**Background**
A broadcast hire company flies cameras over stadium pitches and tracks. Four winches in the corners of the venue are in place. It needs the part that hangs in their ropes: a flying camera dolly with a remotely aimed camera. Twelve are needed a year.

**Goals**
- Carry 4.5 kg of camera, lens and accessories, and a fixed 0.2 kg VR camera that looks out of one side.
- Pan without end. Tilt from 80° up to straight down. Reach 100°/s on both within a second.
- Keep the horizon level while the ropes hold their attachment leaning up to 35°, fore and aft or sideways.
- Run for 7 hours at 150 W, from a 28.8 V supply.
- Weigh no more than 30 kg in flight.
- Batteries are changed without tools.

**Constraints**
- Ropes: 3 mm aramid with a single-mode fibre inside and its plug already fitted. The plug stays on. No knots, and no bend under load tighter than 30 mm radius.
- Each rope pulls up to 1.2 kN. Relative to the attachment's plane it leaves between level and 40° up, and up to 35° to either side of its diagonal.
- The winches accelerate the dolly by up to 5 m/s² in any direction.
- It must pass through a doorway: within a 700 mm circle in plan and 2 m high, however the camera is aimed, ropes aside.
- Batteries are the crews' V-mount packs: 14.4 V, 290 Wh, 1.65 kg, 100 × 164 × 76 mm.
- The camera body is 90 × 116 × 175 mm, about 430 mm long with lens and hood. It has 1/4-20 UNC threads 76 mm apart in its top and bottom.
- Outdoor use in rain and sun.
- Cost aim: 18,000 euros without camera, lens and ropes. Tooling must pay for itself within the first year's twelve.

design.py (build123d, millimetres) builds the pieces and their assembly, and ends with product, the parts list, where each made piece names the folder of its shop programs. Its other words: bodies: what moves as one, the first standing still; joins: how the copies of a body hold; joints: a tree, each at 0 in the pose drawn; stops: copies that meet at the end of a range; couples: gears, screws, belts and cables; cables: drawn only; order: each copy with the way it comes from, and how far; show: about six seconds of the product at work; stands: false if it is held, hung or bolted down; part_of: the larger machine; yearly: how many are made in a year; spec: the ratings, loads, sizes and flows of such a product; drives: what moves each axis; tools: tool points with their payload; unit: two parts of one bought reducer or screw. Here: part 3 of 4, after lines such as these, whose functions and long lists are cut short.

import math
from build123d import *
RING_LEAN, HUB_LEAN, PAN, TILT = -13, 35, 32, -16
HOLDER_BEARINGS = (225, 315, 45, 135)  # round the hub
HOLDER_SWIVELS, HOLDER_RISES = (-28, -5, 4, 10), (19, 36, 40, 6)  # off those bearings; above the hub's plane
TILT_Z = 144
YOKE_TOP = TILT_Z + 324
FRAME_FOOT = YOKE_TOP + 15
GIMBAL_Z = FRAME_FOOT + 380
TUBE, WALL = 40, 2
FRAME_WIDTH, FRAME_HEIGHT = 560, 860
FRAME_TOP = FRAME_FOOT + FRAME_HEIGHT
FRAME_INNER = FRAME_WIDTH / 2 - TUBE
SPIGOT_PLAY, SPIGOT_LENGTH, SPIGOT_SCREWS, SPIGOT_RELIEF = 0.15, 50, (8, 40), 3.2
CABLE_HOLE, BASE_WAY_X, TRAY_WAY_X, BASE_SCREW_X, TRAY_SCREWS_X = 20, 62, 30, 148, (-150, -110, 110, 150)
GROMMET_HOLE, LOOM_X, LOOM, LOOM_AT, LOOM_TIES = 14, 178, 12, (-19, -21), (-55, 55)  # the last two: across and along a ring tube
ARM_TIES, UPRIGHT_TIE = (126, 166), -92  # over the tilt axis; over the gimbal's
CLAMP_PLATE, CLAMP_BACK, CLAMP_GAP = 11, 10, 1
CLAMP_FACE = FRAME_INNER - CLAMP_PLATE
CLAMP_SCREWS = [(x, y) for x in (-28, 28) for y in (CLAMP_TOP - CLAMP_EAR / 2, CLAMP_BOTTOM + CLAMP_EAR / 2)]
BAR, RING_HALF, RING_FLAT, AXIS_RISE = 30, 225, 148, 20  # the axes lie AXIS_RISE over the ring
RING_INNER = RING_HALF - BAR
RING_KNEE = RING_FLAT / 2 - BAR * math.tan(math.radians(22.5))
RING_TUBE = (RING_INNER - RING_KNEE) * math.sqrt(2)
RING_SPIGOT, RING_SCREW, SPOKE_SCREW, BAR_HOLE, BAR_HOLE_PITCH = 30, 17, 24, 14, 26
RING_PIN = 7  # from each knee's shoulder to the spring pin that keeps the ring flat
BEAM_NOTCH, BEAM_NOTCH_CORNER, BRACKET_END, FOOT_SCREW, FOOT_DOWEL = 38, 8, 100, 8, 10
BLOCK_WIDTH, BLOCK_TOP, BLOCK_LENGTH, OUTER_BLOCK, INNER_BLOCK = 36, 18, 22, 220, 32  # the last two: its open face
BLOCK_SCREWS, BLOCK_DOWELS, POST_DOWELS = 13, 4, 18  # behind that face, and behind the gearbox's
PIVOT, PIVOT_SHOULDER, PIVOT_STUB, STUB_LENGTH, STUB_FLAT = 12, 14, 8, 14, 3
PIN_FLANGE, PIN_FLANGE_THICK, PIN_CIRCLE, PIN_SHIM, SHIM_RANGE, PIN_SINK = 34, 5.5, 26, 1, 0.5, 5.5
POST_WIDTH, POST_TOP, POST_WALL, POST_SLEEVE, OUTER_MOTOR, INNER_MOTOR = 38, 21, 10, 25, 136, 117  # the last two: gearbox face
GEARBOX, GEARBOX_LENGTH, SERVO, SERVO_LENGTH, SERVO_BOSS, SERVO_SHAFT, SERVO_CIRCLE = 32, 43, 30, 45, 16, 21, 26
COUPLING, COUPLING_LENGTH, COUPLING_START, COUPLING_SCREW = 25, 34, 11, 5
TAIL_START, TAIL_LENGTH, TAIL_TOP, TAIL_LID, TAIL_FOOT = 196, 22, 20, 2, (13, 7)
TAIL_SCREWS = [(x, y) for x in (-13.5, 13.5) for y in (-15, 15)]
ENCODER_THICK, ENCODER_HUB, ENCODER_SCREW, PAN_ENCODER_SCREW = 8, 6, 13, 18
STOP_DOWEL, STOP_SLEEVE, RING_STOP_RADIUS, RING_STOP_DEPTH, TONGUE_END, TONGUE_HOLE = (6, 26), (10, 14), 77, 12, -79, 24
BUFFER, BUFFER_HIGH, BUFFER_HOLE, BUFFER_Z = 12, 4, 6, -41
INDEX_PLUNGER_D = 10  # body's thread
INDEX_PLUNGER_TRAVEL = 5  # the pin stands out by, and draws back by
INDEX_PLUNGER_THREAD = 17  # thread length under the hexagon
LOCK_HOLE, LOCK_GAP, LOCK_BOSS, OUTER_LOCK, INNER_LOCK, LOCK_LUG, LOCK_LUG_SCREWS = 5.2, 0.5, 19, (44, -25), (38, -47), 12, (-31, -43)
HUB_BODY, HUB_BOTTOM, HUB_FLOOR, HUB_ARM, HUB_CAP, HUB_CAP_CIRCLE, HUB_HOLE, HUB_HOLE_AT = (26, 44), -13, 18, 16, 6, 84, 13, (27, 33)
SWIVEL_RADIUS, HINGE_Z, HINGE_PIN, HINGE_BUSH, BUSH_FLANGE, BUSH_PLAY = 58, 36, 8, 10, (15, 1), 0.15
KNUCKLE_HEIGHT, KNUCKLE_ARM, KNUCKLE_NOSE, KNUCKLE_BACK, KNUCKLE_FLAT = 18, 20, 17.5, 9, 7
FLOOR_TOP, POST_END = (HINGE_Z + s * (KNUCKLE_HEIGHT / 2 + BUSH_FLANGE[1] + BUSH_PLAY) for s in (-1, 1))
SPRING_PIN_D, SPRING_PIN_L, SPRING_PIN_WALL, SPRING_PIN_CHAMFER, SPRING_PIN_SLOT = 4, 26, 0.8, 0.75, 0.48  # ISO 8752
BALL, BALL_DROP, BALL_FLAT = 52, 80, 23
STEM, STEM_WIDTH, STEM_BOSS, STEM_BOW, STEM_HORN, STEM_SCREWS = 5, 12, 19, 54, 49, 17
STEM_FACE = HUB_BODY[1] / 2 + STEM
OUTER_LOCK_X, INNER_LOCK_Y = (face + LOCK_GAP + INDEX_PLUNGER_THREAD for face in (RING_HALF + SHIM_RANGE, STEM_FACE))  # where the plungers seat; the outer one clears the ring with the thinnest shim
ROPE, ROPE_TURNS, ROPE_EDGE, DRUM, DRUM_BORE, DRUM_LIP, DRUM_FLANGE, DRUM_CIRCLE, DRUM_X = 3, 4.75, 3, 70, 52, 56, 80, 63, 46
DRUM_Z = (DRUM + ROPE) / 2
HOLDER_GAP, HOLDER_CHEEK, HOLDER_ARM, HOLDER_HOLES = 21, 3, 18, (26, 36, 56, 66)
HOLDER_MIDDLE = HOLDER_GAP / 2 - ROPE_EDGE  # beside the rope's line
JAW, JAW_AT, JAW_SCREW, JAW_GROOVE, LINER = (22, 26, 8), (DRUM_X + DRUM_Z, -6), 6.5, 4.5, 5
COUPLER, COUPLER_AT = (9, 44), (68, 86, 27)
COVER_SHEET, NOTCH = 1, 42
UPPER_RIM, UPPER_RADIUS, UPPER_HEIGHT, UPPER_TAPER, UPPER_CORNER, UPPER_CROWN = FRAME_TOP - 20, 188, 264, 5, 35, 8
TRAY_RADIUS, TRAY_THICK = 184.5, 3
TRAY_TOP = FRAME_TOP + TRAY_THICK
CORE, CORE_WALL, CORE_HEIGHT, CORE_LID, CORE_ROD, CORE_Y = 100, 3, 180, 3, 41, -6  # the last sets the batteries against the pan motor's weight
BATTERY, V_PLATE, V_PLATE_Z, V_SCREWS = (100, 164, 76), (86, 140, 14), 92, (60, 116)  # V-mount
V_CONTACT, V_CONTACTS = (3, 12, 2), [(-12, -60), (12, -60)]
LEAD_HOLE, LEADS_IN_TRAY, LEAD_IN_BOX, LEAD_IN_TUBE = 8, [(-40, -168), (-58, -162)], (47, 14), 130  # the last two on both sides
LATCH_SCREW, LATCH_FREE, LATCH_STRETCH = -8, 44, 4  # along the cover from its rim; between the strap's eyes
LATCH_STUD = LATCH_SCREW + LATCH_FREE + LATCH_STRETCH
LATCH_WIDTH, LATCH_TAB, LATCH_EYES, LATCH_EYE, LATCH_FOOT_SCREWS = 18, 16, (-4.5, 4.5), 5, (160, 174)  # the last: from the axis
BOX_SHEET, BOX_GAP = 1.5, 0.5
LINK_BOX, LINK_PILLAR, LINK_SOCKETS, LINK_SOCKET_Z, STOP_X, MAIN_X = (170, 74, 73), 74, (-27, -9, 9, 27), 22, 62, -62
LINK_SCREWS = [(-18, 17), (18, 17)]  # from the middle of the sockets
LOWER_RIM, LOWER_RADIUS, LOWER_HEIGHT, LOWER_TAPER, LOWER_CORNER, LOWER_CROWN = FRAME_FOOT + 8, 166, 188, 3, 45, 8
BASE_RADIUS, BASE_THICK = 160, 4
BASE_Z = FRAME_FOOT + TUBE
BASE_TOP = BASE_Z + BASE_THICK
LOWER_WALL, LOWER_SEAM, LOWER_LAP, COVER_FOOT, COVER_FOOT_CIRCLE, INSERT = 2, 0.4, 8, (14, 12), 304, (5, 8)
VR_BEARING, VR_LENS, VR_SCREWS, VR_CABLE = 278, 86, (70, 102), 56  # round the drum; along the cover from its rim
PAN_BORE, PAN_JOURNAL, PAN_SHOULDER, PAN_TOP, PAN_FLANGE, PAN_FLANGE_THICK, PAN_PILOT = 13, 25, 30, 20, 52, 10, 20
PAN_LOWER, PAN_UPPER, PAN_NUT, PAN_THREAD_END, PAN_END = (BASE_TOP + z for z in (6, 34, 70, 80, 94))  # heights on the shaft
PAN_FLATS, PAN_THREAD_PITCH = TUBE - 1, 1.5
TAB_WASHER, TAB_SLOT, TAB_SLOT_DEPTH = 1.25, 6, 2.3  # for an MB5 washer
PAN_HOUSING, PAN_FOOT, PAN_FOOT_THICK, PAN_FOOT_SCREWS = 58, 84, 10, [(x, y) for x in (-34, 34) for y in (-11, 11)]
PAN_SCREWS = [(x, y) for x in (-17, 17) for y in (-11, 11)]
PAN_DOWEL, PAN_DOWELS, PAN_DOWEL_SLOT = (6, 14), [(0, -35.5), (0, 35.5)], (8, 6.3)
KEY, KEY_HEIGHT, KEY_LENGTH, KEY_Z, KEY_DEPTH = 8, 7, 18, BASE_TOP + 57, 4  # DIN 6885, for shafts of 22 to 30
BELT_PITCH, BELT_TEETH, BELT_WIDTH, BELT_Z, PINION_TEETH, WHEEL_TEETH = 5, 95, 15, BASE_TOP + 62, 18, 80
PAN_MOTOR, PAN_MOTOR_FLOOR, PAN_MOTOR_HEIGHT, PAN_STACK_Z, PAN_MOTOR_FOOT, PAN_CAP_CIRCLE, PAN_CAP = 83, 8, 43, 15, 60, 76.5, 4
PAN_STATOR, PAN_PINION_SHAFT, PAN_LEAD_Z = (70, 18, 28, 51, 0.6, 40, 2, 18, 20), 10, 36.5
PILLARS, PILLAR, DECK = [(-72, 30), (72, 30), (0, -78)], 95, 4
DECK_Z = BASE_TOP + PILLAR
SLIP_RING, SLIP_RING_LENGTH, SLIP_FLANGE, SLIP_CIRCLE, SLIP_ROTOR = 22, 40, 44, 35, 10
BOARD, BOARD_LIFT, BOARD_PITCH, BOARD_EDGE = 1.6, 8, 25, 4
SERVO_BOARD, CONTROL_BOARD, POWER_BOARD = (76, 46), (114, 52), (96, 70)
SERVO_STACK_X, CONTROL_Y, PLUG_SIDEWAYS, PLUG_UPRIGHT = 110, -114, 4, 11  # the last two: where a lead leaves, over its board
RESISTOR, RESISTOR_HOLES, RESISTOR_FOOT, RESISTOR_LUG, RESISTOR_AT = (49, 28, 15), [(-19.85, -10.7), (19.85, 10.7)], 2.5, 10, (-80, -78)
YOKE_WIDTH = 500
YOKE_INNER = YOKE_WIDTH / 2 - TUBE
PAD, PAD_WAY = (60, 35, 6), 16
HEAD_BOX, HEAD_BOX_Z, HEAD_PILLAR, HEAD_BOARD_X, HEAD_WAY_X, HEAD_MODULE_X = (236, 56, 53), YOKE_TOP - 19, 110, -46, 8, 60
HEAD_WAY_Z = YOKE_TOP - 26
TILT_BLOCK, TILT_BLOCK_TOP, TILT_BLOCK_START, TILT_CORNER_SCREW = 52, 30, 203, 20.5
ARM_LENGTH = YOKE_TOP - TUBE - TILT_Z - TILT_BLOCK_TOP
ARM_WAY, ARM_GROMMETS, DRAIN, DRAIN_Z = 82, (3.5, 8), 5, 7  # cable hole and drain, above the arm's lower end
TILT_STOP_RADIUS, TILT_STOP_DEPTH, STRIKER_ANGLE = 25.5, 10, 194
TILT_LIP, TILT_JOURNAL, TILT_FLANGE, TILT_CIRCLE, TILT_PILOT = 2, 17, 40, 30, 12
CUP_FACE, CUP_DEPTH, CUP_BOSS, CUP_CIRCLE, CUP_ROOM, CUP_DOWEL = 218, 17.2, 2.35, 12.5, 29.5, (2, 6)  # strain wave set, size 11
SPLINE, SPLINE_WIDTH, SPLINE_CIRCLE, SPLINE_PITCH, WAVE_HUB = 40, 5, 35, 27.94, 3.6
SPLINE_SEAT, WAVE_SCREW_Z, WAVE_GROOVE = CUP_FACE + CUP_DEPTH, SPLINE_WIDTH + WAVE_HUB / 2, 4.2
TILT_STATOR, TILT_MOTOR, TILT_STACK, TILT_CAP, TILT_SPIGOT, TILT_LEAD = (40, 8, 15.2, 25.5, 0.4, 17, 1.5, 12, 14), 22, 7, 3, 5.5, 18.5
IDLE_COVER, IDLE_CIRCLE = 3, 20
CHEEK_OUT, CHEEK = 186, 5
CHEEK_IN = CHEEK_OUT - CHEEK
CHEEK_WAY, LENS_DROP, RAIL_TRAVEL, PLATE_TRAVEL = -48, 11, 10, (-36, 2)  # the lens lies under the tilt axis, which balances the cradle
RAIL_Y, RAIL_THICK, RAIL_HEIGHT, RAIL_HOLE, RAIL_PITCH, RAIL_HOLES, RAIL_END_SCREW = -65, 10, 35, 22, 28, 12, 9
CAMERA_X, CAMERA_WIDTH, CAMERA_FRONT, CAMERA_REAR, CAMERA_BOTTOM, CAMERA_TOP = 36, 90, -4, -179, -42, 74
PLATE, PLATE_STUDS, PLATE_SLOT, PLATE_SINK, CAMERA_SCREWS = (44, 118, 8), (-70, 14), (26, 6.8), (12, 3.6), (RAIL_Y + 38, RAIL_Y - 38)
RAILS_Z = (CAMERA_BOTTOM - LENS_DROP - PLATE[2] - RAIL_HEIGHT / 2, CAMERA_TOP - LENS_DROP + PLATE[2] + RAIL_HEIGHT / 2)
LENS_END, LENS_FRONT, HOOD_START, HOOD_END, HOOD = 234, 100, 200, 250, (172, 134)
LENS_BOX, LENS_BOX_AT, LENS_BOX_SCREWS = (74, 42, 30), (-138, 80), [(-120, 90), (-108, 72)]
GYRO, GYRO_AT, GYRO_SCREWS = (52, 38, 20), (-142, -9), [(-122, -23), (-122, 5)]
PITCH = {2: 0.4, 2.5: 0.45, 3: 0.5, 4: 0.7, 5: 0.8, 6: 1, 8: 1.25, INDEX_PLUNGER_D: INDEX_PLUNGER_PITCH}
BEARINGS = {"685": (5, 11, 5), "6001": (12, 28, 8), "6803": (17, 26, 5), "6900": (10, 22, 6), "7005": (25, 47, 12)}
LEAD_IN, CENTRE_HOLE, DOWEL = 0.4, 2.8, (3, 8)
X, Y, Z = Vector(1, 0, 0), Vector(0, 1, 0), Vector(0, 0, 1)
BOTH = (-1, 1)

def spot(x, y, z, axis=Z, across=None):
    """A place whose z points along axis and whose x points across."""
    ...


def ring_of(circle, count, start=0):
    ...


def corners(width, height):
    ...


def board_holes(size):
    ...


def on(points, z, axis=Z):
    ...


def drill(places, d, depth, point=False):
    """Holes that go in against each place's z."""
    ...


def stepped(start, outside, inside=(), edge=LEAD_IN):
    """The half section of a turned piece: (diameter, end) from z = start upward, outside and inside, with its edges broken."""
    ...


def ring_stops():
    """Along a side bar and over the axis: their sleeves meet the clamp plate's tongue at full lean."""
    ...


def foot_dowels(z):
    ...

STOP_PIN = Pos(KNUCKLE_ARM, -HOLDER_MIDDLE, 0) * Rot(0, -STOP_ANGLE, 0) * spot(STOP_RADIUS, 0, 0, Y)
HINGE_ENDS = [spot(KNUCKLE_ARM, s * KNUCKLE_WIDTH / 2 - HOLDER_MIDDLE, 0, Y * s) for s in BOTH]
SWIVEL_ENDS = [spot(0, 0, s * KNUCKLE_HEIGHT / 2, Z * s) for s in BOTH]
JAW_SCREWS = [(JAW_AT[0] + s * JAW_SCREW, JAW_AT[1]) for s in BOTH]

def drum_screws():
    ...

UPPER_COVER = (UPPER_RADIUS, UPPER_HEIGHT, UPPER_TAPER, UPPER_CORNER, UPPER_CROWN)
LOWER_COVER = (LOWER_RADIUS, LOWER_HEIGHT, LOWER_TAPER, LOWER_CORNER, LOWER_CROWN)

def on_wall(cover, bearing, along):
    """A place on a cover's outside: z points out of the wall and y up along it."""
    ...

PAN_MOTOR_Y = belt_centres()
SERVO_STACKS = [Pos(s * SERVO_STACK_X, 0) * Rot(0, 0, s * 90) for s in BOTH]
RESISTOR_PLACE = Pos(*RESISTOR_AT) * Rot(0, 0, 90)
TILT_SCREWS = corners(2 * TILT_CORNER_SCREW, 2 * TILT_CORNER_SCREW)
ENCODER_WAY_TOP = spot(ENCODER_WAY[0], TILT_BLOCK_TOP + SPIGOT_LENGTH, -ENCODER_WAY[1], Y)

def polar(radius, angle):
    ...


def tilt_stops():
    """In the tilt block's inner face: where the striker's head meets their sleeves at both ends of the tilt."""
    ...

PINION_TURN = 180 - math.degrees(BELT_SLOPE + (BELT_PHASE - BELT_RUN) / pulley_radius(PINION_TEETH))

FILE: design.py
def make_zoom_lens():
    """z runs along the lens axis from the tilt axis."""
    rings = [(62, 8), (70, 18), (76, 46), (80, 64), (76, 70), (84, 110), (80, 118), (92, 188), (88, 196), (LENS_FRONT, LENS_END)]
    with BuildPart() as lens:
        revolve(stepped(CAMERA_FRONT, rings, edge=1), Axis.Z)
        with BuildSketch(Plane.XY.offset(24)):
            with Locations((-54, 0)):
                RectangleRounded(48, 66, 16)
        extrude(amount=108)  # the grip with the zoom, focus and iris servos
        with PolarLocations(46, 30):
            with Locations((0, 0, 162)):
                Box(1.6, 3, 44, mode=Mode.SUBTRACT)
        drill([spot(0, 0, LENS_END)], 88, 6)
    return lens.part


def make_lens_hood():
    """It sits on the lens's front barrel, and passes under the head box wherever the camera is set."""
    with BuildPart() as hood:
        with BuildSketch(Plane.XY.offset(HOOD_START)) as back:
            RectangleRounded(HOOD[0] - 20, HOOD[1] - 8, 24)
        with BuildSketch(Plane.XY.offset(HOOD_END)) as front:
            RectangleRounded(*HOOD, 18)
        loft()
        loft([Pos(0, 0, 3) * offset(back.sketch, -3, mode=Mode.PRIVATE), offset(front.sketch, -3, mode=Mode.PRIVATE)], mode=Mode.SUBTRACT)
        drill([spot(0, 0, HOOD_END)], LENS_FRONT, HOOD_END - HOOD_START)
    return hood.part


# ---- Where each copy sits, on which body, and in which order it goes in

GIMBAL = Pos(0, 0, GIMBAL_Z)
RING = GIMBAL * Rot(RING_LEAN, 0, 0)
HUB = RING * Rot(0, HUB_LEAN, 0)
KNUCKLES = [HUB * Rot(0, 0, a) * Pos(SWIVEL_RADIUS, 0, HINGE_Z) * Rot(0, 0, turn) for a, turn in zip(HOLDER_BEARINGS, HOLDER_SWIVELS)]
HOLDERS = [knuckle * Pos(KNUCKLE_ARM, 0, 0) * Rot(0, -rise, 0) * Rot(90, 0, 0) for knuckle, rise in zip(KNUCKLES, HOLDER_RISES)]
YOKE = Rot(0, 0, PAN)
CRADLE = YOKE * Pos(0, 0, TILT_Z) * Rot(TILT, 0, 0)
LENS = CRADLE * Pos(CAMERA_X, 0, -LENS_DROP)
PAN_DRIVE = Pos(0, PAN_MOTOR_Y, BASE_TOP)
LINK = spot(0, 0, FRAME_TOP - TUBE, -Z, -Y)
HEAD = YOKE * spot(0, -TUBE / 2, HEAD_BOX_Z, -Y, -Z)
WORLD = Pos(0, 0, 0)
PLACES, BODIES, JOINS, FASTENERS = {}, {"frame": []}, [], {}


def point(frame, *xyz):
    return [round(v, 3) for v in (frame * Pos(*xyz)).position]


def heading(frame, way):
    return [round(v, 5) for v in (frame * Pos(way)).position - frame.position]


def put(piece, body, *places):
    names = [f"{piece}-{len(PLACES.get(piece, [])) + k + 1}" for k in range(len(places))]
    PLACES.setdefault(piece, []).extend(places)
    BODIES.setdefault(body, []).extend(names)
    return names


def last(piece):
    """The newest copy of a piece."""
    return f"{piece}-{len(PLACES[piece])}" if piece in PLACES else piece


def move(names, frame, way, travel):
    return [{"put": names, "from": heading(frame, way.normalized()), "travel": travel}]


def fit(piece, body, places, way=Z, travel=40, join=None):
    """One step: copies that come in from way, in their own axes; join is (the other piece, how)."""
    places = places if isinstance(places, list) else [places]
    names = put(piece, body, *places)
    JOINS.extend([name, last(join[0]), join[1]] for name in names if join)
    return move(names, places[0], way, travel)


def group(name, steps, frame, way, travel):
    """Steps that are done aside, and the step that brings their result in."""
    return [{"group": name, "steps": steps}] + move(["@" + name], frame, way, travel)


def group_along(name, steps, frame, *moves):
    return [{"group": name, "steps": steps}, {"put": ["@" + name], "path": [heading(frame, way) for way in moves]}]


def tie(piece, body, places, tube):
    names = put(piece, body, *places)
    JOINS.extend([name, tube, "tie"] for name in names)
    return [{"put": names, "in_place": "tied"}]


def screws(kind, m, length, body, frame, places, travel=None):
    """All go in with medium threadlocker. They are A2-70, but for the reducer's small cap screws, which are class 12.9."""
    piece = f"{kind} screw M{m}x{length}"
    FASTENERS[piece] = {"bought": f"{dict(Cap='ISO4762', Button='ISO7380', Set='ISO4026')[kind]} M{m}x{length}", "finish": "blackened steel" if kind == "Cap" and m < 3 else "stainless steel"}
    return fit(piece, body, [frame * p for p in places], Z, travel or length + 1)


def bearing(name, still, turning, place, way, housing=None):
    """Its outer ring is pressed into that housing, or else slides in its seat."""
    names = put(f"Bearing {name} outer ring", still, place) + put(f"Bearing {name} inner ring", turning, place)
    if housing:
        JOINS.append([names[0], last(housing), "press"])
    return move(names, place, way, 50)


def press_on(shaft, name, *copies):
    JOINS.extend([f"Bearing {name} inner ring-{len(PLACES[f'Bearing {name} inner ring']) - k}", last(shaft), "press"] for k in copies)


def corner(frame, x, z, sx, sz):
    return frame * spot(x, 0, z, Y * (-sx * sz), X * sx)


def corner_screws(body, frame, points):
    return [step for s in BOTH for step in screws("Button", 5, 8, body, frame, [spot(x, s * TUBE / 2, z, Y * s) for x, z in points])]


def cross_member(piece, body, frame, inner, z, sz):
    """A cross tube with a corner block in each end; z is its inner face, and sz points out of the frame."""
    steps = fit(piece, body, frame * Pos(0, 0, z + sz * TUBE / 2))
    for s in BOTH:
        steps += fit("Corner block", body, corner(frame, s * inner, z, s, sz), X, 60)
    return steps + corner_screws(body, frame, [(s * (inner - x), z + sz * TUBE / 2) for s in BOTH for x in SPIGOT_SCREWS])


def leg_screws(body, frame, inner, z, way):
    return corner_screws(body, frame, [(s * (inner + TUBE / 2), z + way * x) for s in BOTH for x in SPIGOT_SCREWS])


def board_stack(piece, size, frame, count=1):
    steps, z = [], 0
    for lift in [BOARD_LIFT] + [BOARD_PITCH] * (count - 1):
        steps += fit(f"Standoff M3x{lift}", "frame", [frame * p for p in on(board_holes(size), z)], Z, 10) + fit(piece, "frame", frame * Pos(0, 0, z + lift), Z, 10)
        z += lift + BOARD
    return steps + screws("Button", 3, 6, "frame", frame, on(board_holes(size), z))


def encoder(kind, still, turning, case, hub, bore, screw, length):
    steps = move(put(f"{kind} encoder", still, case) + put(f"{kind} encoder hub", turning, hub), case, Z, 45)
    steps += screws("Cap", 3, length, still, case, on([(s * screw, screw) for s in BOTH], ENCODER_THICK - 3), 60)
    return steps, screws("Set", 3, 4, turning, hub, [spot(0, bore / 2 + 4, ENCODER_THICK + ENCODER_HUB - 2.75, Y)])


def frameless(kind, still, turning, place):
    """The stator goes into its housing, and the rotor onto its shaft."""
    stator = put(f"{kind} stator", still, place) + put(f"{kind} windings", still, place)
    JOINS.append([stator[0], last(f"{kind} motor housing"), "glue"])
    return move(stator, place, Z, 50), fit(f"{kind} rotor", turning, place, Z, 60, (f"{kind} rotor shaft", "glue"))


def build_pan_drive():
    inside = BASE_Z - WALL
    steps = fit("Base", "frame", Pos(0, 0, BASE_Z), Z, 60) + fit("Cable sleeve", "frame", on([(s * BASE_WAY_X, 0) for s in BOTH], BASE_TOP), Z, 10, ("Base", "press"))
    housing = fit("Pan housing", "frame", Pos(0, 0, BASE_TOP))
    housing += bearing("7005", "frame", "yoke", Pos(0, 0, PAN_LOWER), -Z, "Pan housing") + bearing("7005", "frame", "yoke", Pos(0, 0, PAN_UPPER), Z, "Pan housing")
    housing[2:2] = fit("Pan spacer", "yoke", Pos(0, 0, PAN_LOWER + BEARINGS["7005"][2]))
    housing += fit("Dowel 6x14", "frame", on(PAN_DOWELS, BASE_Z), Z, 20, ("Pan housing", "press"))
    steps += group("pan housing", housing, WORLD, Z, 60) + screws("Cap", 5, 16, "frame", WORLD, on(PAN_FOOT_SCREWS, inside, -Z), 60)
    ends = [(s * BASE_SCREW_X, 0) for s in BOTH]
    steps += screws("Cap", 5, 16, "frame", WORLD, on(ends, inside, -Z), 60) + fit("Nut M5", "frame", on(ends, BASE_TOP), Z, 15)
    steps += fit("Pan shaft", "yoke", YOKE * Pos(0, 0, YOKE_TOP), -Z, 160)
    steps += fit("Key", "yoke", YOKE * spot(0, PAN_JOURNAL / 2 - KEY_DEPTH, KEY_Z, Y, Z), Z, 20)
    steps += fit("Pan wheel", "yoke", YOKE * Pos(0, 0, BELT_Z), Z, 60) + fit("Tab washer", "yoke", YOKE * Pos(0, 0, PAN_NUT), Z, 30) + fit("Lock nut", "yoke", YOKE * Pos(0, 0, PAN_NUT + TAB_WASHER), Z, 30)

    turned, width = PAN_DRIVE * Rot(0, 0, PINION_TURN), BEARINGS["6900"][2]
    motor = fit("Pan motor housing", "frame", PAN_DRIVE) + bearing("6900", "frame", "pan rotor", PAN_DRIVE * Pos(0, 0, PAN_MOTOR_FLOOR - width), Z, "Pan motor housing")
    shaft = fit("Pan rotor shaft", "pan rotor", turned)
    stator, rotor = frameless("Pan", "frame", "pan rotor", PAN_DRIVE * Pos(0, 0, PAN_STACK_Z))
    sliding = PAN_DRIVE * Pos(0, 0, PAN_MOTOR_HEIGHT - 4)
    rotor += bearing("6900", "frame", "pan rotor", sliding, Z)
    cap = fit("Pan wave washer", "frame", sliding * Pos(0, 0, width)) + fit("Pan motor cap", "frame", PAN_DRIVE * Pos(0, 0, PAN_MOTOR_HEIGHT), Z, 60)
    press_on("Pan rotor shaft", "6900", 0, 1)
    motor += stator + group("pan rotor", shaft + rotor, WORLD, Z, 60) + cap
    motor += screws("Cap", 3, 10, "frame", PAN_DRIVE, on(ring_of(PAN_CAP_CIRCLE, 4, 45), PAN_MOTOR_HEIGHT + PAN_CAP))
    pinion = turned * Pos(0, 0, BELT_Z - BASE_TOP)
    motor += fit("Pan pinion", "pan rotor", pinion) + screws("Set", 4, 8, "pan rotor", pinion, [spot(0, PAN_PINION_SHAFT / 2 - 1 + 8, BELT_WIDTH / 2 + 6.5, Y)])
    steps += group("pan motor", motor, WORLD, Y, 80) + screws("Cap", 4, 12, "frame", PAN_DRIVE, on(ring_of(PAN_MOTOR_FOOT, 4, 45), -BASE_THICK, -Z))
    steps += [{"put": put("Pan belt", "frame", Pos(0, 0, BELT_Z) * Rot(0, 0, 90)), "in_place": "wound"}]  # it is endless, and is laid over both pulleys with the motor slid in

    steps += fit("Pillar M4x95", "frame", on(PILLARS, BASE_TOP), Z, 20)
    under = spot(0, 0, DECK_Z, -Z, -X)
    case, lock = encoder("Pan", "frame", "yoke", under, YOKE * under, PAN_TOP, PAN_ENCODER_SCREW, 8)
    steps += group("deck", fit("Slip ring deck", "frame", Pos(0, 0, DECK_Z)) + case, WORLD, Z, 40) + screws("Cap", 4, 10, "frame", WORLD, on(PILLARS, DECK_Z + DECK)) + lock
    top = Pos(0, 0, DECK_Z + DECK)
    ring = move(put("Slip ring", "frame", top) + put("Slip ring rotor", "yoke", top), WORLD, Z, 40) + fit("Rotor sleeve", "yoke", top, -Z, 15, ("Slip ring rotor", "press"))
    steps += group("slip ring", ring, WORLD, Z, 40) + screws("Button", 3, 6, "frame", top, on(ring_of(SLIP_CIRCLE, 3, 90), 3))
    JOINS.append(["Rotor sleeve-1", "Pan shaft-1", "press"])
    return steps


def build_lower_drum():
    steps = build_pan_drive()
    for stack, count in zip(SERVO_STACKS, (1, 4)):
        steps += board_stack("Servo board", SERVO_BOARD, Pos(0, 0, BASE_TOP) * stack, count)
    resistor = Pos(0, 0, BASE_TOP) * RESISTOR_PLACE  # the base is its heat sink
    steps += fit("Brake resistor", "frame", resistor) + screws("Button", 3, 6, "frame", resistor, on(RESISTOR_HOLES, RESISTOR_FOOT))
    return steps + board_stack("Control board", CONTROL_BOARD, Pos(0, CONTROL_Y, BASE_TOP))


def close_lower_drum():
    """Last of all, when everything is wired; four screws from below hold the halves."""
    rim, feet, steps = Pos(0, 0, LOWER_RIM), ring_of(COVER_FOOT_CIRCLE, 4, 45), []
    wall = rim * on_wall(LOWER_COVER, VR_BEARING, VR_LENS)
    for s, piece in zip(BOTH, ("Lower cover", "Rear cover")):
        half = fit(piece, "frame", rim) + fit("Insert M4", "frame", on([(x, y) for x, y in feet if s * y > 0], BASE_TOP, -Z), Z, 15, (piece, "press"))
        if s < 0:
            half += move(put("VR camera", "frame", wall) + put("Fisheye lens", "frame", wall), wall, Z, 40)
            half += screws("Button", 4, 10, "frame", wall, on([(0, z - VR_LENS) for z in VR_SCREWS], -LOWER_WALL - 0.04, -Z))
        steps += group(piece.lower(), half, WORLD, Y * s, 200)
    return steps + [step for foot in on(feet, BASE_Z, -Z) for step in screws("Cap", 4, 10, "frame", WORLD, [foot], 48)]


def across_ring(frame, s, distance):
    return frame * spot(s * distance, 0, 0, X * s, Y * s)


def along_ring(frame, s, distance):
    return frame * spot(0, s * distance, 0, Y * -s, X * s)


def bearing_block(turning, place):
    return fit("Bearing block", "ring", place) + bearing("6001", "ring", turning, place * Pos(0, 0, -BEARINGS["6001"][2]), Z, "Bearing block")


def foot_screws(m, length, place, z, grip):
    return screws("Cap", m, length, "ring", place, [spot(s * FOOT_SCREW, -AXIS_RISE - grip, z, -Y) for s in BOTH], 45)

def dowels(place, z, piece):
    """Driven up into a foot; where that stands on a tube, through the tube."""
    return fit("Dowel 3x8", "ring", [place * p * Pos(0, 0, -DOWEL[1] / 2) for p in foot_dowels(z)], Z, 45, (piece, "press"))


def stop_pins(body, places, piece):
    """Each place is a pin's inner end."""
    steps = []
    for place in places:
        steps += fit("Stop pin", body, place, Z, 30, (piece, "press")) + fit("Stop sleeve", body, place * Pos(0, 0, STOP_DOWEL[1]), Z, 20, ("Stop pin", "press"))
    return steps


def plunger(still, body, place):
    """Its pin is drawn back to its rest, as in flight."""
    return move(put("Index plunger body", still, place) + put("Index plunger pin", body, place * Pos(0, 0, INDEX_PLUNGER_TRAVEL)), place, Z, 25)


def levelling_drive(name, turning, place, shaft, plug=0):
    """The coupling goes on the pivot's stub, and the gear motor in its post slides into it."""
    coupling = shaft * Pos(0, 0, COUPLING_START)
    steps = fit("Coupling", turning, coupling, -Z, 20)
    unit = fit("Motor post", "ring", place) + move(put("Gear motor", "ring", place * Rot(0, 0, plug)) + put("Gear motor shaft", turning, shaft), place, -Z, 60)
    unit += screws("Cap", 3, 12, "ring", place, on(ring_of(SERVO_CIRCLE, 4), POST_WALL - 3.5))
    steps += group_along(name, unit, place, Z * -14, Y * 90) + dowels(place, POST_DOWELS, "Motor post") + foot_screws(4, 10, place, POST_WALL / 2, WALL)
    return steps + screws("Set", 4, 8, turning, coupling, [spot(0, STUB_FLAT + 8, z, Y) for z in (COUPLING_SCREW, COUPLING_LENGTH - COUPLING_SCREW)])


RING_TUBES = (315, 225, 135, 45)  # their bearings, in the order in which they go in


def ring_tube(bearing):
    return RING * Rot(0, 0, bearing) * Pos(0, (RING_INNER + RING_KNEE) / math.sqrt(2) + BAR / 2, -AXIS_RISE - BAR / 2)


RING_LEVEL = RING * Pos(0, 0, -AXIS_RISE - BAR / 2)


def spoke_screws(bearing):
    return [step for s in BOTH for step in screws("Button", 5, 8, "ring", RING_LEVEL * Rot(0, 0, bearing), [spot(RING_INNER - SPOKE_SCREW, s * BAR / 2, 0, Y * s)])]


def ring_half(bearing):
    steps = []
    for a, bar in ((bearing, "End bar"), (bearing - 90, "Side bar")):
        steps += move(put(bar, "ring", RING_LEVEL * Rot(0, 0, a) * Pos(0, RING_INNER, 0)), ring_tube(a + 45), X, 40) + fit("Ring tube", "ring", ring_tube(a - 45), X)
    inward, side = RING_LEVEL * Rot(0, 0, bearing), across_ring(RING, 1 if bearing == 0 else -1, OUTER_BLOCK)
    steps += fit("Bracket", "ring", inward, -X) + fit("Tube plug", "ring", inward * spot(BRACKET_END, 0, 0, -X), Z, 10, ("Bracket", "press")) + spoke_screws(bearing)
    return steps + stop_pins("ring", [side * Pos(x, y, RING_HALF - OUTER_BLOCK - RING_STOP_DEPTH) for x, y in ring_stops()], "Side bar")


def knuckle_in(k):
    place, link = KNUCKLES[k], f"knuckle {k + 1}"
    steps = fit("Knuckle", link, place)
    for end in HINGE_ENDS + SWIVEL_ENDS:
        steps += fit("Swivel bush", link, place * end, Z, 10, ("Knuckle", "press"))
    pin = HUB * Rot(0, 0, HOLDER_BEARINGS[k]) * spot(SWIVEL_RADIUS, 0, POST_END + HUB_CAP, -Z, -X)
    steps = group(link, steps, place, X, 30) + fit("Swivel pin", "hub", pin, -Z, 40)
    return steps + fit("E-clip", "hub", pin * Pos(0, 0, POST_END + HUB_CAP - HUB_FLOOR + 0.45) * Rot(0, 0, 180), -X, 14)


def rope_holder(k):
    """To rig it, the rope is wound round the drum from the open tip and the jaw is screwed on; its plug passes through no hole."""
    frame, body, half = HOLDERS[k] * Pos(0, 0, HOLDER_MIDDLE), f"holder {k + 1}", HOLDER_GAP / 2
    unit = fit("Holder cheek", body, frame * Pos(0, 0, -half - HOLDER_CHEEK)) + fit("Rope drum", body, frame * Pos(DRUM_X, DRUM_Z)) + fit("Holder cheek", body, frame * Pos(0, 0, half))
    for s in BOTH:
        unit += screws("Button", 3, 10, body, frame, on(drum_screws(), s * (half + HOLDER_CHEEK), Z * s))
    jaw = fit("Rope jaw", body, frame * Pos(*JAW_AT, half)) + fit("Rope liner", body, frame * spot(*JAW_AT, half - JAW_GROOVE / 2, Y, Z), X, 15, ("Rope jaw", "glue"))
    unit += group(f"jaw {k + 1}", jaw, frame, X, 30) + screws("Button", 4, 10, body, frame, on(JAW_SCREWS, half + HOLDER_CHEEK))
    steps = group(body, unit, frame, X + Y, 45) + fit("Hinge pin", body, frame * Pos(0, 0, -half - HOLDER_CHEEK), -Z, 32)
    steps += fit("Spring pin", f"knuckle {k + 1}", KNUCKLES[k] * STOP_PIN * Pos(0, 0, SPRING_PIN_L / 2), Z, 30, (f"Knuckle-{k + 1}", "press"))
    return steps + fit("E-clip", body, frame * Pos(0, 0, half + HOLDER_CHEEK + 0.45) * Rot(0, 0, -90), -X, 14)


ENCODER_BACK = spot(0, 0, -BLOCK_LENGTH, -Z, -X)
LOCKS = {"outer": across_ring(GIMBAL, 1, OUTER_LOCK_X) * Pos(OUTER_LOCK), "inner": RING * spot(INNER_LOCK[0], INNER_LOCK_Y, INNER_LOCK[1], Y)}


def build_beam():
    """The hub, with its stem and both its blocks, slides onto the beam from the front."""
    stem = HUB * spot(0, STEM_FACE, 0, -Y)
    hub = fit("Rope hub", "hub", HUB) + fit("Hub shaft", "hub", HUB * spot(0, 0, 0, -Y), Z, 120) + fit("Spring pin", "hub", HUB * spot(SPRING_PIN_L / 2, 0, 0, X), Z, 30, ("Rope hub", "press"))
    hub += fit("Stem", "hub", stem, -Z, 80) + screws("Button", 5, 16, "hub", stem, on(corners(STEM_SCREWS, STEM_SCREWS), 0, -Z))
    hub += fit("Ball", "hub", stem * spot(0, -BALL_DROP, STEM + BALL_FLAT, -Z), -Z, 40) + screws("Button", 8, 16, "hub", stem, [spot(0, -BALL_DROP, 0, -Z)])
    for s, end in zip(BOTH, ("front", "rear")):
        block = along_ring(RING, s, INNER_BLOCK)
        hub += group(f"{end} block", bearing_block("hub", block), block, -Z, 70)
        press_on("Hub shaft", "6001", 0)
    hub += sum(encoder("Gimbal", "ring", "hub", block * ENCODER_BACK, along_ring(HUB, 1, INNER_BLOCK) * ENCODER_BACK, PIVOT, ENCODER_SCREW, 10), [])
    steps = fit("Beam", "ring", RING_LEVEL * Rot(0, 0, 90))
    for s in BOTH:
        steps += fit("Buffer", "ring", RING * spot(s * BAR / 2, STEM_FACE - STEM / 2, BUFFER_Z, X * s), Z, 10, ("Beam", "snap"))
    steps += group("hub", hub, RING, -Y, 300)
    for s, k in zip(BOTH, (3, 4)):
        block = along_ring(RING, s, INNER_BLOCK)
        steps += dowels(block, BLOCK_DOWELS, f"Bearing block-{k}") + foot_screws(5, 10, block, -BLOCK_SCREWS, WALL)
    steps += fit("Lock lug", "ring", RING * spot(0, INNER_LOCK_Y, 0, -Y), -Y, 40)
    steps += screws("Cap", 4, 10, "ring", RING, [spot(BAR / 2 - WALL, INNER_LOCK_Y - LOCK_LUG / 2, z, -X) for z in LOCK_LUG_SCREWS], 45)
    return steps + plunger("ring", "inner lock", LOCKS["inner"])


def build_gimbal():
    steps = ring_half(0) + group("front half", ring_half(180), ring_tube(45), -X, 40)
    for k, a in enumerate(RING_TUBES):
        steps += fit("Ring pin", "ring", [ring_tube(a) * Pos(s * (RING_TUBE / 2 - RING_PIN), 0, BAR / 2) for s in BOTH], Z, 35, (f"Ring tube-{k + 1}", "press"))
    for s in BOTH:
        steps += screws("Button", 5, 8, "ring", WORLD, [ring_tube(a) * spot(e * (RING_TUBE / 2 - RING_SCREW), 0, s * BAR / 2, Z * s) for a in (45, 135, 225, 315) for e in BOTH])
    for s, side, piece in zip(BOTH, ("left", "right"), ("Clamp plate", "Lock plate")):
        block, axis, plate = across_ring(RING, s, OUTER_BLOCK), across_ring(GIMBAL, s, 0), across_ring(GIMBAL, s, CLAMP_FACE)
        unit = bearing_block("frame", block) + dowels(block, BLOCK_DOWELS, "Bearing block")
        steps += group(f"{side} block", unit, block, Y, 40) + foot_screws(5, 30, block, -BLOCK_SCREWS, BAR - 8)
        pivot = fit(piece, "frame", plate) + fit("Pivot shim", "frame", plate * Pos(0, 0, -PIN_SHIM), -Z) + fit("Pivot pin", "frame", axis, -Z)
        pivot += screws("Cap", 4, 12, "frame", plate, on(ring_of(PIN_CIRCLE, 4, 45), CLAMP_PLATE - PIN_SINK))
        steps += group(f"{side} pivot", pivot, axis, Z, 80)
        press_on("Pivot pin", "6001", 0)
    steps += sum(encoder("Gimbal", "ring", "frame", block * ENCODER_BACK, across_ring(GIMBAL, 1, OUTER_BLOCK) * ENCODER_BACK, PIVOT, ENCODER_SCREW, 10), [])
    steps += plunger("frame", "outer lock", LOCKS["outer"])
    for s, side in zip(BOTH, ("left", "right")):
        steps += levelling_drive(f"{side} drive", "frame", across_ring(RING, s, OUTER_MOTOR), across_ring(GIMBAL, s, OUTER_MOTOR), plug=-90)
    steps += group_along("beam", build_beam(), RING, Z * -BAR, X * -20, Z * -220) + spoke_screws(90) + spoke_screws(270)
    steps += fit("Hub cap", "hub", HUB * Pos(0, 0, POST_END)) + screws("Button", 5, 16, "hub", HUB, on(ring_of(HUB_CAP_CIRCLE, 4, 45), POST_END + HUB_CAP))
    steps += [step for k in range(4) for step in knuckle_in(k) + rope_holder(k)]
    for s, end in zip(BOTH, ("front", "rear")):
        steps += levelling_drive(f"{end} drive", "hub", along_ring(RING, s, INNER_MOTOR), along_ring(HUB, s, INNER_MOTOR))
        guard = RING * spot(0, s * TAIL_START, 0, Y * s, X * -s)
        steps += fit("Tail guard", "ring", guard) + screws("Cap", 3, 35, "ring", guard, [spot(e * TAIL_FOOT[0], -AXIS_RISE - BAR, TAIL_FOOT[1], -Y) for e in BOTH])
        steps += fit("Tail lid", "ring", guard * Pos(0, 0, TAIL_LENGTH)) + screws("Button", 2.5, 8, "ring", guard, on(TAIL_SCREWS, TAIL_LENGTH + TAIL_LID))
    for a in (45, 225, 315):
        steps += tie("Cable tie", "ring", [ring_tube(a - 90) * spot(x, 0, 0, X) for x in LOOM_TIES], f"Ring tube-{RING_TUBES.index((a - 90) % 360) + 1}")
    steps = group("gimbal", steps, WORLD, Y, 460)
    for s in BOTH:
        cap = across_ring(GIMBAL, s, FRAME_INNER + CLAMP_GAP)
        steps += fit("Clamp cap", "frame", cap, Z, 60) + screws("Cap", 5, 55, "frame", cap, on(CLAMP_SCREWS, TUBE - CLAMP_GAP + CLAMP_BACK - 4))
        JOINS.append([last("Clamp cap"), f"Upright-{1 + (s > 0)}", "clamp"])
    steps += tie("Frame tie", "frame", [GIMBAL * Pos(FRAME_INNER + TUBE / 2, 0, UPRIGHT_TIE)], "Upright-2")
    return steps + [step for k, holder in enumerate(HOLDERS) for step in fit("Fibre coupler", f"holder {k + 1}", holder * spot(*COUPLER_AT, Y), Z, 30)]


def box_lid_on(piece, body, frame, size, pillar):
    """Two pillars, screwed from inside the tube, hold the box and carry its lid."""
    ends = [(0, s * pillar) for s in BOTH]
    steps = fit(f"Box pillar M4x{size[2] - 2 * BOX_SHEET:g}", body, [frame * p for p in on(ends, BOX_SHEET)], Z, size[2] + 5) + screws("Cap", 4, 10, body, frame, on(ends, -WALL, -Z), 60)
    steps += fit(piece, body, frame * spot(0, 0, size[2], -Z, Y), -Z, size[2] + 5)
    return steps + screws("Button", 4, 10, body, frame, on(ends, size[2]))


def build_upper_drum():
    top, rim = Pos(0, CORE_Y, TRAY_TOP), Pos(0, 0, UPPER_RIM)
    rods = corners(2 * CORE_ROD, 2 * CORE_ROD)
    tray = fit("Tray", "frame", Pos(0, 0, FRAME_TOP)) + fit("Latch foot", "frame", [rim * Rot(0, 0, a) * Rot(90, 0, 0) for a in (90, 270)], -Y)
    tray += screws("Button", 4, 10, "frame", WORLD, on([(0, s * y) for s in BOTH for y in LATCH_FOOT_SCREWS], TRAY_TOP))
    tray += fit("Cable sleeve", "frame", on([(s * TRAY_WAY_X, 0) for s in BOTH], TRAY_TOP), Z, 10, ("Tray", "press"))
    tray += fit("Lead sleeve", "frame", on(LEADS_IN_TRAY, TRAY_TOP), Z, 10, ("Tray", "press"))
    tray += fit("Battery core", "frame", top) + fit("Core lid", "frame", top * Pos(0, 0, CORE_HEIGHT))
    tray += fit("Tie rod", "frame", [top * p for p in on(rods, CORE_HEIGHT + 10)], Z, 205)
    tray += fit("Nut M5", "frame", [top * p for p in on(rods, CORE_HEIGHT + CORE_LID)], Z, 15) + fit("Nut M5", "frame", [top * p for p in on(rods, -TRAY_THICK, -Z)], Z, 15)
    tray += board_stack("Power board", POWER_BOARD, top * Pos(0, 0, CORE_HEIGHT + CORE_LID))
    faces = [top * Rot(0, 0, a) * spot(CORE / 2, 0, V_PLATE_Z, X) for a in range(0, 360, 90)]
    for face in faces:
        unit = put("V-mount plate", "frame", face) + put("V-mount contact", "frame", *[face * p for p in on(V_CONTACTS, V_PLATE[2])])
        tray += move(unit, face, Z, 40) + screws("Cap", 3, 8, "frame", face, on(corners(*V_SCREWS), 5))
    steps = group("tray", tray, WORLD, Z, 60) + screws("Cap", 5, 12, "frame", WORLD, on([(x, 0) for x in TRAY_SCREWS_X], FRAME_TOP - WALL, -Z), 60)
    steps += fit("Nut M5", "frame", on([(x, 0) for x in TRAY_SCREWS_X], TRAY_TOP), Z, 15)
    steps += fit("Lead sleeve", "frame", on([(s * LEAD_IN_TUBE, 0) for s in BOTH], FRAME_TOP - TUBE, -Z), Z, 10, ("Upper cross tube", "press"))

    front = LINK * spot(LINK_BOX[1] / 2, 0, LINK_BOX[2] - LINK_SOCKET_Z, X, -Y)
    box = fit("Link box", "frame", LINK) + fit("Cable sleeve", "frame", [LINK * p for p in on([(0, s * TRAY_WAY_X) for s in BOTH], BOX_SHEET)], Z, 10, ("Link box", "press"))
    box += fit("Lead sleeve", "frame", [front * Pos(s * LEAD_IN_BOX[0], LEAD_IN_BOX[1] - LINK_SOCKET_Z) for s in BOTH], Z, 10, ("Link box", "press"))
    box += [{"put": put("Fibre transceiver", "frame", front * Pos(0, 0, -BOX_SHEET)), "path": [heading(front, Z * -12), heading(LINK, Z * 60)]}]
    box += screws("Button", 3, 6, "frame", front, on(LINK_SCREWS, 0))
    for piece, x in (("Main switch", MAIN_X), ("Stop button", STOP_X)):
        box += fit(piece, "frame", front * Pos(x, 0, 0)) + fit("Switch nut", "frame", front * spot(x, 0, -BOX_SHEET, -Z), Z, 28)
    steps += group("link box", box, WORLD, -Z, 40)
    steps += box_lid_on("Link box lid", "frame", LINK, LINK_BOX, LINK_PILLAR)

    for k, face in enumerate(faces):
        steps += fit("Battery", "frame", face * Pos(0, 0, V_PLATE[2]), Y, 170)
        JOINS.append([last("Battery"), f"V-mount plate-{k + 1}", "snap"])
    cover, straps = fit("Upper cover", "frame", rim), []
    for a in (90, 270):
        wall = rim * on_wall(UPPER_COVER, a, 0)
        cover += fit("Keeper", "frame", wall * Pos(0, LATCH_STUD, 0)) + fit("Nut M4", "frame", wall * spot(0, LATCH_STUD, -COVER_SHEET - 0.04, -Z), Z, 15)
        straps += fit("Rubber latch", "frame", wall, Z, 30, ("Keeper", "snap")) + fit("Latch bush", "frame", [wall * Pos(x, LATCH_SCREW, 6) for x in LATCH_EYES], Z, 10)
        straps += screws("Button", 3, 12, "frame", wall, on([(x, LATCH_SCREW) for x in LATCH_EYES], 7))
    return steps + group("upper cover", cover, WORLD, Z, 280) + straps


def tilt_side(s):
    return YOKE * spot(0, 0, TILT_Z, X * s, Y * s), CRADLE * spot(0, 0, 0, X * s, Y * s)


def build_tilt_end(s):
    """The lip holds the outer rings one way only, so they are pressed in wet with anaerobic retaining compound."""
    still, turning = tilt_side(s)
    face, width = still * Pos(0, 0, YOKE_WIDTH / 2), BEARINGS["6803"][2]
    first, cup, block = TILT_BLOCK_START + TILT_LIP, turning * Pos(0, 0, CUP_FACE), "Idle block" if s > 0 else "Tilt block"
    steps = fit(block, "yoke", face) + [step for k in (0, 1) for step in bearing("6803", "yoke", "cradle", still * Pos(0, 0, first + k * width), Z, block)]
    JOINS.extend([ring, housing, "glue"] for ring, housing, _ in JOINS[-2:])
    if s > 0:
        steps += fit("Sealing sleeve", "yoke", face * ENCODER_WAY_TOP, Z, 10, (block, "press"))
    else:
        steps += stop_pins("yoke", [face * p * Pos(0, 0, -TILT_STOP_DEPTH) for p in tilt_stops()], block)
    steps += fit("Tilt shaft", "cradle", turning, -Z) + fit("Circlip", "cradle", turning * Pos(0, 0, first + 2 * width + 0.05), Z, 45)
    press_on("Tilt shaft", "6803", 0, 1)
    if s > 0:
        steps += fit("Tilt encoder magnet", "cradle", cup) + screws("Cap", 2, 8, "cradle", cup, on(ring_of(CUP_CIRCLE, 2), CUP_BOSS))
        cover = fit("Idle cover", "yoke", face) + fit("Tilt encoder", "yoke", face, -Z) + screws("Button", 2.5, 8, "yoke", face, on(ring_of(IDLE_CIRCLE, 6), IDLE_COVER))
        return steps + group("idle cover", cover, face, Z, 40) + screws("Button", 3, 10, "yoke", face, on(TILT_SCREWS, IDLE_COVER))
    spline = still * Pos(0, 0, SPLINE_SEAT)
    steps += fit("Dowel 2x6", "cradle", [cup * p for p in on(ring_of(CUP_CIRCLE, 3, 30), CUP_BOSS - CUP_DOWEL[1])], Z, 45, ("Tilt shaft", "press"))
    steps += fit("Flexspline", "cradle", turning * Pos(0, 0, SPLINE_SEAT)) + screws("Cap", 2, 8, "cradle", cup, on(ring_of(CUP_CIRCLE, 6), CUP_BOSS))
    steps += fit("Circular spline", "yoke", spline) + screws("Cap", 2.5, 10, "yoke", spline, on(ring_of(SPLINE_CIRCLE, 6), SPLINE_WIDTH))
    motor = fit("Tilt motor housing", "yoke", face) + bearing("685", "yoke", "tilt rotor", face * Pos(0, 0, 2 - TILT_SPIGOT), Z, "Tilt motor housing")
    motor += fit("Sealing sleeve", "yoke", face * spot(TILT_BLOCK / 2, 0, TILT_LEAD - 1, X), Z, 10, ("Tilt motor housing", "press"))
    shaft = fit("Tilt rotor shaft", "tilt rotor", face)
    stator, rotor = frameless("Tilt", "yoke", "tilt rotor", face * Pos(0, 0, TILT_STACK))
    rotor += bearing("685", "yoke", "tilt rotor", face * Pos(0, 0, TILT_MOTOR + 1 - BEARINGS["685"][2]), Z)
    cap = fit("Tilt wave washer", "yoke", face * Pos(0, 0, TILT_MOTOR + 1)) + fit("Tilt motor cap", "yoke", face * Pos(0, 0, TILT_MOTOR), Z, 30)
    press_on("Tilt rotor shaft", "685", 0, 1)
    motor += stator + group("tilt rotor", shaft + rotor, face, Z, 50) + cap + fit("Wave generator", "tilt rotor", spline, -Z, 20)
    for way in (X, Y):
        motor += screws("Set", 2, 3, "tilt rotor", spline, [spot(*(way * (WAVE_GROOVE / 2 + 3) + Z * WAVE_SCREW_Z), way)])
    return steps + group("tilt motor", motor, face, Z, 40) + screws("Button", 3, 30, "yoke", face, on(TILT_SCREWS, TILT_MOTOR + TILT_CAP))


def build_head():
    under, foot = YOKE_TOP - TUBE, TILT_Z + TILT_BLOCK_TOP
    bridge = cross_member("Yoke bridge", "yoke", YOKE, YOKE_INNER, under, 1)
    bridge[1:1] = fit("Bridge pad", "yoke", YOKE * Pos(0, 0, YOKE_TOP - WALL - PAD[2]), X, 280) + fit("Pad sleeve", "yoke", YOKE * Pos(0, 0, YOKE_TOP), Z, 20, ("Bridge pad", "press"))
    steps = group("bridge", bridge, WORLD, -Z, 40) + screws("Cap", 5, 16, "yoke", YOKE, on(PAN_SCREWS, YOKE_TOP - WALL - PAD[2], -Z), 60)
    box = fit("Head box", "yoke", HEAD) + fit("Cable sleeve", "yoke", HEAD * Pos(HEAD_BOX_Z - HEAD_WAY_Z, HEAD_WAY_X, BOX_SHEET), Z, 10, ("Head box", "press"))
    for piece, x in (("Servo board", HEAD_BOARD_X), ("Camera converter", HEAD_MODULE_X)):
        frame = HEAD * Pos(0, x, 0) * Rot(0, 0, -90)
        box += fit("Clinch standoff", "yoke", [frame * p for p in on(board_holes(SERVO_BOARD), 0)], -Z, 12, ("Head box", "press"))
        box += fit(piece, "yoke", frame * Pos(0, 0, BOARD_LIFT), Z, 60) + screws("Button", 3, 6, "yoke", frame, on(board_holes(SERVO_BOARD), BOARD_LIFT + BOARD))
    steps += group("head box", box, HEAD, Z, 40)
    steps += box_lid_on("Head box lid", "yoke", HEAD, HEAD_BOX, HEAD_PILLAR)
    arms = [YOKE * spot(s * (YOKE_INNER + TUBE / 2), 0, foot + ARM_LENGTH / 2, X, -Z) for s in BOTH]
    steps += fit("Yoke arm", "yoke", arms, X, 60) + leg_screws("yoke", YOKE, YOKE_INNER, under, -1)
    for arm, piece in zip(arms, ("Left grommet", "Right grommet")):
        steps += fit(piece, "yoke", arm * spot(ARM_LENGTH / 2 - ARM_WAY, -TUBE / 2, 0, -Y), Z, 10)
    for s, side in zip(BOTH, ("Left", "Right")):
        plate = CRADLE * spot(s * (CHEEK_OUT - CHEEK / 2) - CHEEK / 2, 0, 0, X)
        end, cheek_steps = build_tilt_end(s), fit(f"{side} cheek", "cradle", plate)
        if s < 0:
            cheek_steps += screws("Cap", 6, 8, "cradle", plate, [spot(*polar(TILT_STOP_RADIUS, STRIKER_ANGLE), 0, -Z)])
        end += group(f"{side.lower()} cheek", cheek_steps, plate, Z * -s, 40)
        end += screws("Button", 4, 10, "cradle", tilt_side(s)[1], on(ring_of(TILT_CIRCLE, 4, 45), CHEEK_IN, -Z))
        steps += group(f"{side.lower()} tilt end", end, WORLD, -Z, 60)
    steps += leg_screws("yoke", YOKE, YOKE_INNER, foot, 1) + tie("Frame tie", "yoke", [YOKE * Pos(-YOKE_INNER - TUBE / 2, 0, TILT_Z + z) for z in ARM_TIES], "Yoke arm-1")
    for piece, at, holes in (("Lens box", LENS_BOX_AT, LENS_BOX_SCREWS), ("Gyro sensor", GYRO_AT, GYRO_SCREWS)):
        steps += fit(piece, "cradle", CRADLE * spot(CHEEK_IN, *at, -X, -Y)) + screws("Button", 4, 10, "cradle", CRADLE, [spot(CHEEK_OUT, y, z, X) for y, z in holes])
    lens = LENS * spot(0, 0, 0, Y, -X)
    camera = move(put("Camera", "cradle", LENS) + [name for piece in ("Zoom lens", "Front glass", "Lens hood") for name in put(piece, "cradle", lens)], CRADLE, Y, 40)
    for s, z in zip(BOTH, (CAMERA_BOTTOM, CAMERA_TOP)):
        camera += fit("Camera plate", "cradle", LENS * spot(-CAMERA_X, RAIL_Y, z, Z * s), Z, 20)
        camera += fit("Camera screw", "cradle", [LENS * spot(0, y, z + s * (PLATE[2] - PLATE_SINK[1]), Z * s) for y in CAMERA_SCREWS], Z, 20)
    return steps + cradle_rail(-1) + group("camera", camera, CRADLE, Y, 240) + levers(-1) + cradle_rail(1) + levers(1)


def cradle_rail(s):
    """The upper one is let down onto the camera's plate before its screws are tightened."""
    z = RAILS_Z[s > 0]
    steps = fit("Cradle rail", "cradle", CRADLE * spot(0, RAIL_Y, z, -Y), -Z, 360)
    return steps + [step for side in BOTH for step in screws("Button", 5, 16, "cradle", CRADLE, [spot(side * CHEEK_OUT, RAIL_Y, z + e * RAIL_END_SCREW, X * side) for e in BOTH])]


def levers(s):
    return fit("Clamping lever", "cradle", [CRADLE * spot(x, RAIL_Y, RAILS_Z[s > 0] + s * RAIL_HEIGHT / 2, Z * s) for x in PLATE_STUDS], Z, 45)


def build_dolly():
    steps = cross_member("Lower cross tube", "frame", WORLD, FRAME_INNER, BASE_Z, -1) + fit("Grommet", "frame", spot(LOOM_X, 0, BASE_Z), Z, 10) + build_lower_drum()
    steps += fit("Upright", "frame", [spot(s * (FRAME_INNER + TUBE / 2), 0, FRAME_FOOT + FRAME_HEIGHT / 2, X, -Z) for s in BOTH], -X, 60) + leg_screws("frame", WORLD, FRAME_INNER, BASE_Z, 1)
    steps += group("upper cross member", cross_member("Upper cross tube", "frame", WORLD, FRAME_INNER, FRAME_TOP - TUBE, 1), WORLD, Z, 60)
    return steps + leg_screws("frame", WORLD, FRAME_INNER, FRAME_TOP - TUBE, -1) + build_gimbal() + build_upper_drum() + build_head() + close_lower_drum()


ORDER = build_dolly()


def copies(piece, shape):
    return [place * shape for place in PLACES[piece]]


def seen_from_inside(at, holes):
    return [(at[0] - y, z - at[1]) for y, z in holes]


# ---- The product

BLACK, BRIGHT, STEEL, GLOSS = "#26272b anodised", "aluminium", "stainless steel", "gloss black paint"  # the bright pieces are anodised clear
AL, AL_TUBE, AL_HARD, AL_SHEET, STAINLESS = "aluminium 6061-T6", "aluminium 6063-T6", "aluminium 7075-T6", "aluminium 5052-H32", "stainless steel 303"


def made(material, finish, *names):
    return {name: {"folder": name.lower().replace(" ", "_"), "material": material, "finish": finish} for name in names}


def bought(name, material, finish, grams, *threads, **more):
    return {"bought": name, "material": material, "finish": finish, "grams": grams, **({"threads": list(threads)} if threads else {}), **more}


def thread(male, d, start, end, pitch=None):
    return {"male": male, "d": d, "pitch": pitch or PITCH[d], "from": [round(v, 3) for v in start], "to": [round(v, 3) for v in end]}


def tapped(d, points, z0, z1):
    return [thread(False, d, (x, y, z0), (x, y, z1)) for x, y in points]


def standoff(m, length):
    return bought(f"male-female hexagon standoff M{m} x {length} + 6, aluminium", "aluminium", "aluminium", round(length * (0.065 if m == 3 else 0.11), 1),
                  thread(True, m, (0, 0, 0), (0, 0, -6)), thread(False, m, (0, 0, length), (0, 0, length - 3 * m + 3)))


def encoder_pieces(kind, bore, grams):
    name, z = f"hollow-shaft absolute encoder, bore {bore}, 18 bit, SSI, 5 V", ENCODER_THICK + ENCODER_HUB - 2.75
    return {f"{kind} encoder": bought(name, "PBT-GF30", "black plastic", grams),
            f"{kind} encoder hub": bought(name, "aluminium", "aluminium", grams / 2, thread(False, 3, (0, bore / 2 + 4, z), (0, bore / 2, z)))}


def motor_pieces(kind, name, *grams):
    looks = (("stator", "laminated silicon steel", "steel"), ("windings", "copper, potted", "copper"), ("rotor", "steel ring with neodymium magnets", "nickel"))
    return {f"{kind} {part}": bought(name, material, finish, g) for (part, material, finish), g in zip(looks, grams)}


GEAR_MOTOR = "brushless planetary servo gear motor 32 mm, 24 V 45 W, 123 to 1, 5.5 N m, 2.3 A, Hall sensors"
REDUCER = "strain wave reducer, cup component set 11 with dowel holes, 100 to 1, 5 N m"
CAMERA = "2/3 inch box camera, 12 V 28 W, with B4 wide servo zoom lens and hood"
VR_CAMERA = "180 degree VR camera, 12 V 6 W"
SLIP = "capsule slip ring 22 mm, 4 x 10 A, 6 x 2 A and one 3G-SDI way"
TILT_ENCODER = "on-axis absolute magnetic encoder 28 mm, 18 bit, SSI, 5 V"
V_MOUNT = "V-mount battery plate with sprung catch and contacts, 12 A"
SWITCH_THREAD = thread(True, 12, (0, 0, 0), (0, 0, -12), 1)
LATCH = "rubber draw latch with pull tab and two steel bushes, 44 between its eyes when free, 30 N at 48"
INDEX_PLUNGER = "index plunger M10x1, pin 5, travel 5, with rest position"

PIECES = {
    **made(AL_TUBE, BLACK, "Upright", "Upper cross tube", "Lower cross tube", "Ring tube", "Beam", "Battery core", "Yoke bridge", "Yoke arm"),
    **made(AL_TUBE, BRIGHT, "Bracket"),
    **made(AL, BLACK, "Corner block", "Clamp plate", "Lock plate", "Clamp cap", "Side bar", "Bearing block", "Lock lug", "Tail guard", "Tray", "Core lid", "Latch foot", "Base", "Pan housing",
           "Pan motor housing", "Pan motor cap", "Slip ring deck", "Bridge pad", "Tilt block", "Idle block", "Tilt motor housing", "Tilt motor cap", "Idle cover", "Cradle rail", "Camera plate"),
    **made(AL, BRIGHT, "End bar", "Motor post", "Tail lid", "Rope drum", "Rope jaw"),
    **made(AL_HARD, BLACK, "Rope hub", "Hub cap", "Knuckle", "Stem", "Holder cheek", "Pan rotor shaft", "Left cheek", "Right cheek"),
    **made(AL_SHEET, GLOSS, "Upper cover"),
    **made("PA12", GLOSS, "Lower cover", "Rear cover"),
    **made(AL_SHEET, BLACK, "Pivot shim", "Link box", "Link box lid", "Head box", "Head box lid"),
    **made("stainless steel 420", STEEL, "Pivot pin", "Hub shaft", "Hinge pin", "Swivel pin"),  # from bar that is sold tempered, QT800
    **made(STAINLESS, STEEL, "Pan shaft", "Pan spacer", "Tilt shaft", "Tilt rotor shaft"),
    **made("FR4", "green", "Servo board", "Control board", "Power board"),
    **FASTENERS,
    **{f"Bearing {name} {ring} ring": {"bought": f"BEARING {name}"} for name in BEARINGS if name != "7005" for ring in ("outer", "inner")},
    **{f"Bearing 7005 {ring} ring": bought("sealed angular contact ball bearing 7005, 25 x 47 x 12", "bearing steel", "steel", g) for ring, g in (("outer", 48), ("inner", 28))},
    **{f"Standoff M3x{length}": standoff(3, length) for length in (BOARD_LIFT, BOARD_PITCH)},
    f"Pillar M4x{PILLAR}": standoff(4, PILLAR),
    **{f"Box pillar M4x{length}": bought(f"female-female hexagon standoff M4 x {length}, aluminium", "aluminium", "aluminium", round(length * 0.1, 1), *tapped(4, [(0, 0)], 0, 9), *tapped(4, [(0, 0)], length, length - 9))
       for length in (round(box[2] - 2 * BOX_SHEET) for box in (HEAD_BOX, LINK_BOX))},
    "Nut M4": {"bought": "ISO10511 M4"}, "Nut M5": {"bought": "ISO7040 M5"}, "Switch nut": {"bought": "ISO4035 M12x1"}, "Tie rod": {"bought": "ROD M5x200"},
    "Spring pin": bought("slotted spring pin ISO 8752 4 x 26, heavy duty, 11.24 kN", "spring steel", "oiled spring steel", 1.6),
    "Ring pin": bought("slotted spring pin ISO 8752 4 x 30, heavy duty, 11.24 kN", "spring steel", "oiled spring steel", 1.8),
    "Pan wave washer": bought("wave spring washer for a 22 mm bearing, 21.6 x 17.8 x 0.3, 30 N, free height 2.06", "spring steel", "bright steel", 0.28, flexible=True),
    "Tilt wave washer": bought("wave spring washer for an 11 mm bearing, 10.8 x 8.6 x 0.2, 15 N, free height 1.1", "spring steel", "bright steel", 0.05, flexible=True),
    **{name: bought(f"hardened dowel pin {d} m6 x {length}, stainless steel, ISO 8734", "stainless steel 420", "steel", round(0.0061 * d * d * length, 1))
       for name, (d, length) in (("Dowel 2x6", CUP_DOWEL), ("Dowel 3x8", DOWEL), ("Dowel 6x14", PAN_DOWEL), ("Stop pin", STOP_DOWEL))},
    "Stop sleeve": bought("polyurethane buffer sleeve 6 x 10 x 14, 90 Shore A", "rubber polyurethane", "black rubber", 0.8),
    "Buffer": bought("push-in polyurethane buffer 12 x 4 for a 6 mm hole, 90 Shore A", "rubber polyurethane", "black rubber", 0.7),
    "Index plunger body": bought(INDEX_PLUNGER, "zinc steel", "zinc steel", 10, thread(True, INDEX_PLUNGER_D, (0, 0, -1), (0, 0, -INDEX_PLUNGER_THREAD))),
    "Index plunger pin": bought(INDEX_PLUNGER, "steel pin, blackened, with a PA6 knob", "black plastic", 10),
    "Fibre coupler": bought("in-line single-mode fibre coupler with its two plugs", "PBT-GF30", "#2848c8 plastic", 4),
    "E-clip": {"bought": "DIN6799 6"}, "Clinch standoff": {"bought": "STANDOFF M3x8"}, "Insert M4": {"bought": "INSERT M4x8"},
    "Circlip": bought("shaft circlip DIN 471 17 x 1, groove 16.2 x 1.1", "spring steel", "blackened steel", 0.8, flexible=True),
    "Key": bought("parallel key DIN 6885 A 8 x 7 x 18", "steel C45", "steel", 7),
    "Tab washer": bought("tab washer MB5, 25 x 42 x 1.25", "steel DC01", "steel", 6),
    "Lock nut": bought("bearing lock nut KM5, M25 x 1.5", "steel C45", "steel", 28, thread(False, PAN_JOURNAL, (0, 0, 0), (0, 0, 7), PAN_THREAD_PITCH)),

    "Swivel bush": bought("flanged composite bush 8 x 10 x 7.5, flange 15", "steel, PTFE-lined", "bronze", 2.4),
    "Rope liner": bought("slit polyurethane tube 3 x 5, 28 long, 90 Shore A", "rubber polyurethane", "black rubber", 0.4),
    "Rotor sleeve": bought("silicone tube 10 x 13.5, 7 long", "silicone", "white rubber", 0.5),
    "Pad sleeve": bought("silicone tube 13 x 16.5, 10 long", "silicone", "white rubber", 1),
    **{name: bought("cable tie 4.8 x 200, nylon, 220 N", "PA6", "black plastic", 1, flexible=True) for name in ("Cable tie", "Frame tie")},
    "Tube plug": bought("square tube plug 30 x 30", "LDPE", "black plastic", 3),
    "Grommet": bought("rubber grommet for a 14 mm hole, bore 11", "rubber EPDM", "black rubber", 1),
    **{f"{side} grommet": bought(f"closed rubber grommet for a 14 mm hole, pierced to {bore}", "rubber EPDM", "black rubber", 1) for side, bore in zip(("Left", "Right"), ARM_GROMMETS)},
    "Sealing sleeve": bought("push-in rubber grommet for a 6.5 mm hole, bore 3.5", "rubber EPDM", "black rubber", 0.3),
    "Cable sleeve": bought("push-in rubber grommet for a 20 mm hole, bore 17", "rubber EPDM", "black rubber", 1),
    "Lead sleeve": bought("push-in rubber grommet for an 8 mm hole, bore 5", "rubber EPDM", "black rubber", 0.4),
    "Ball": bought("ball knob with brass insert 52 mm, M8, red", "bakelite", "#d42a1e plastic", 85, *tapped(8, [(0, 0)], BALL_FLAT, BALL_FLAT - 15)),
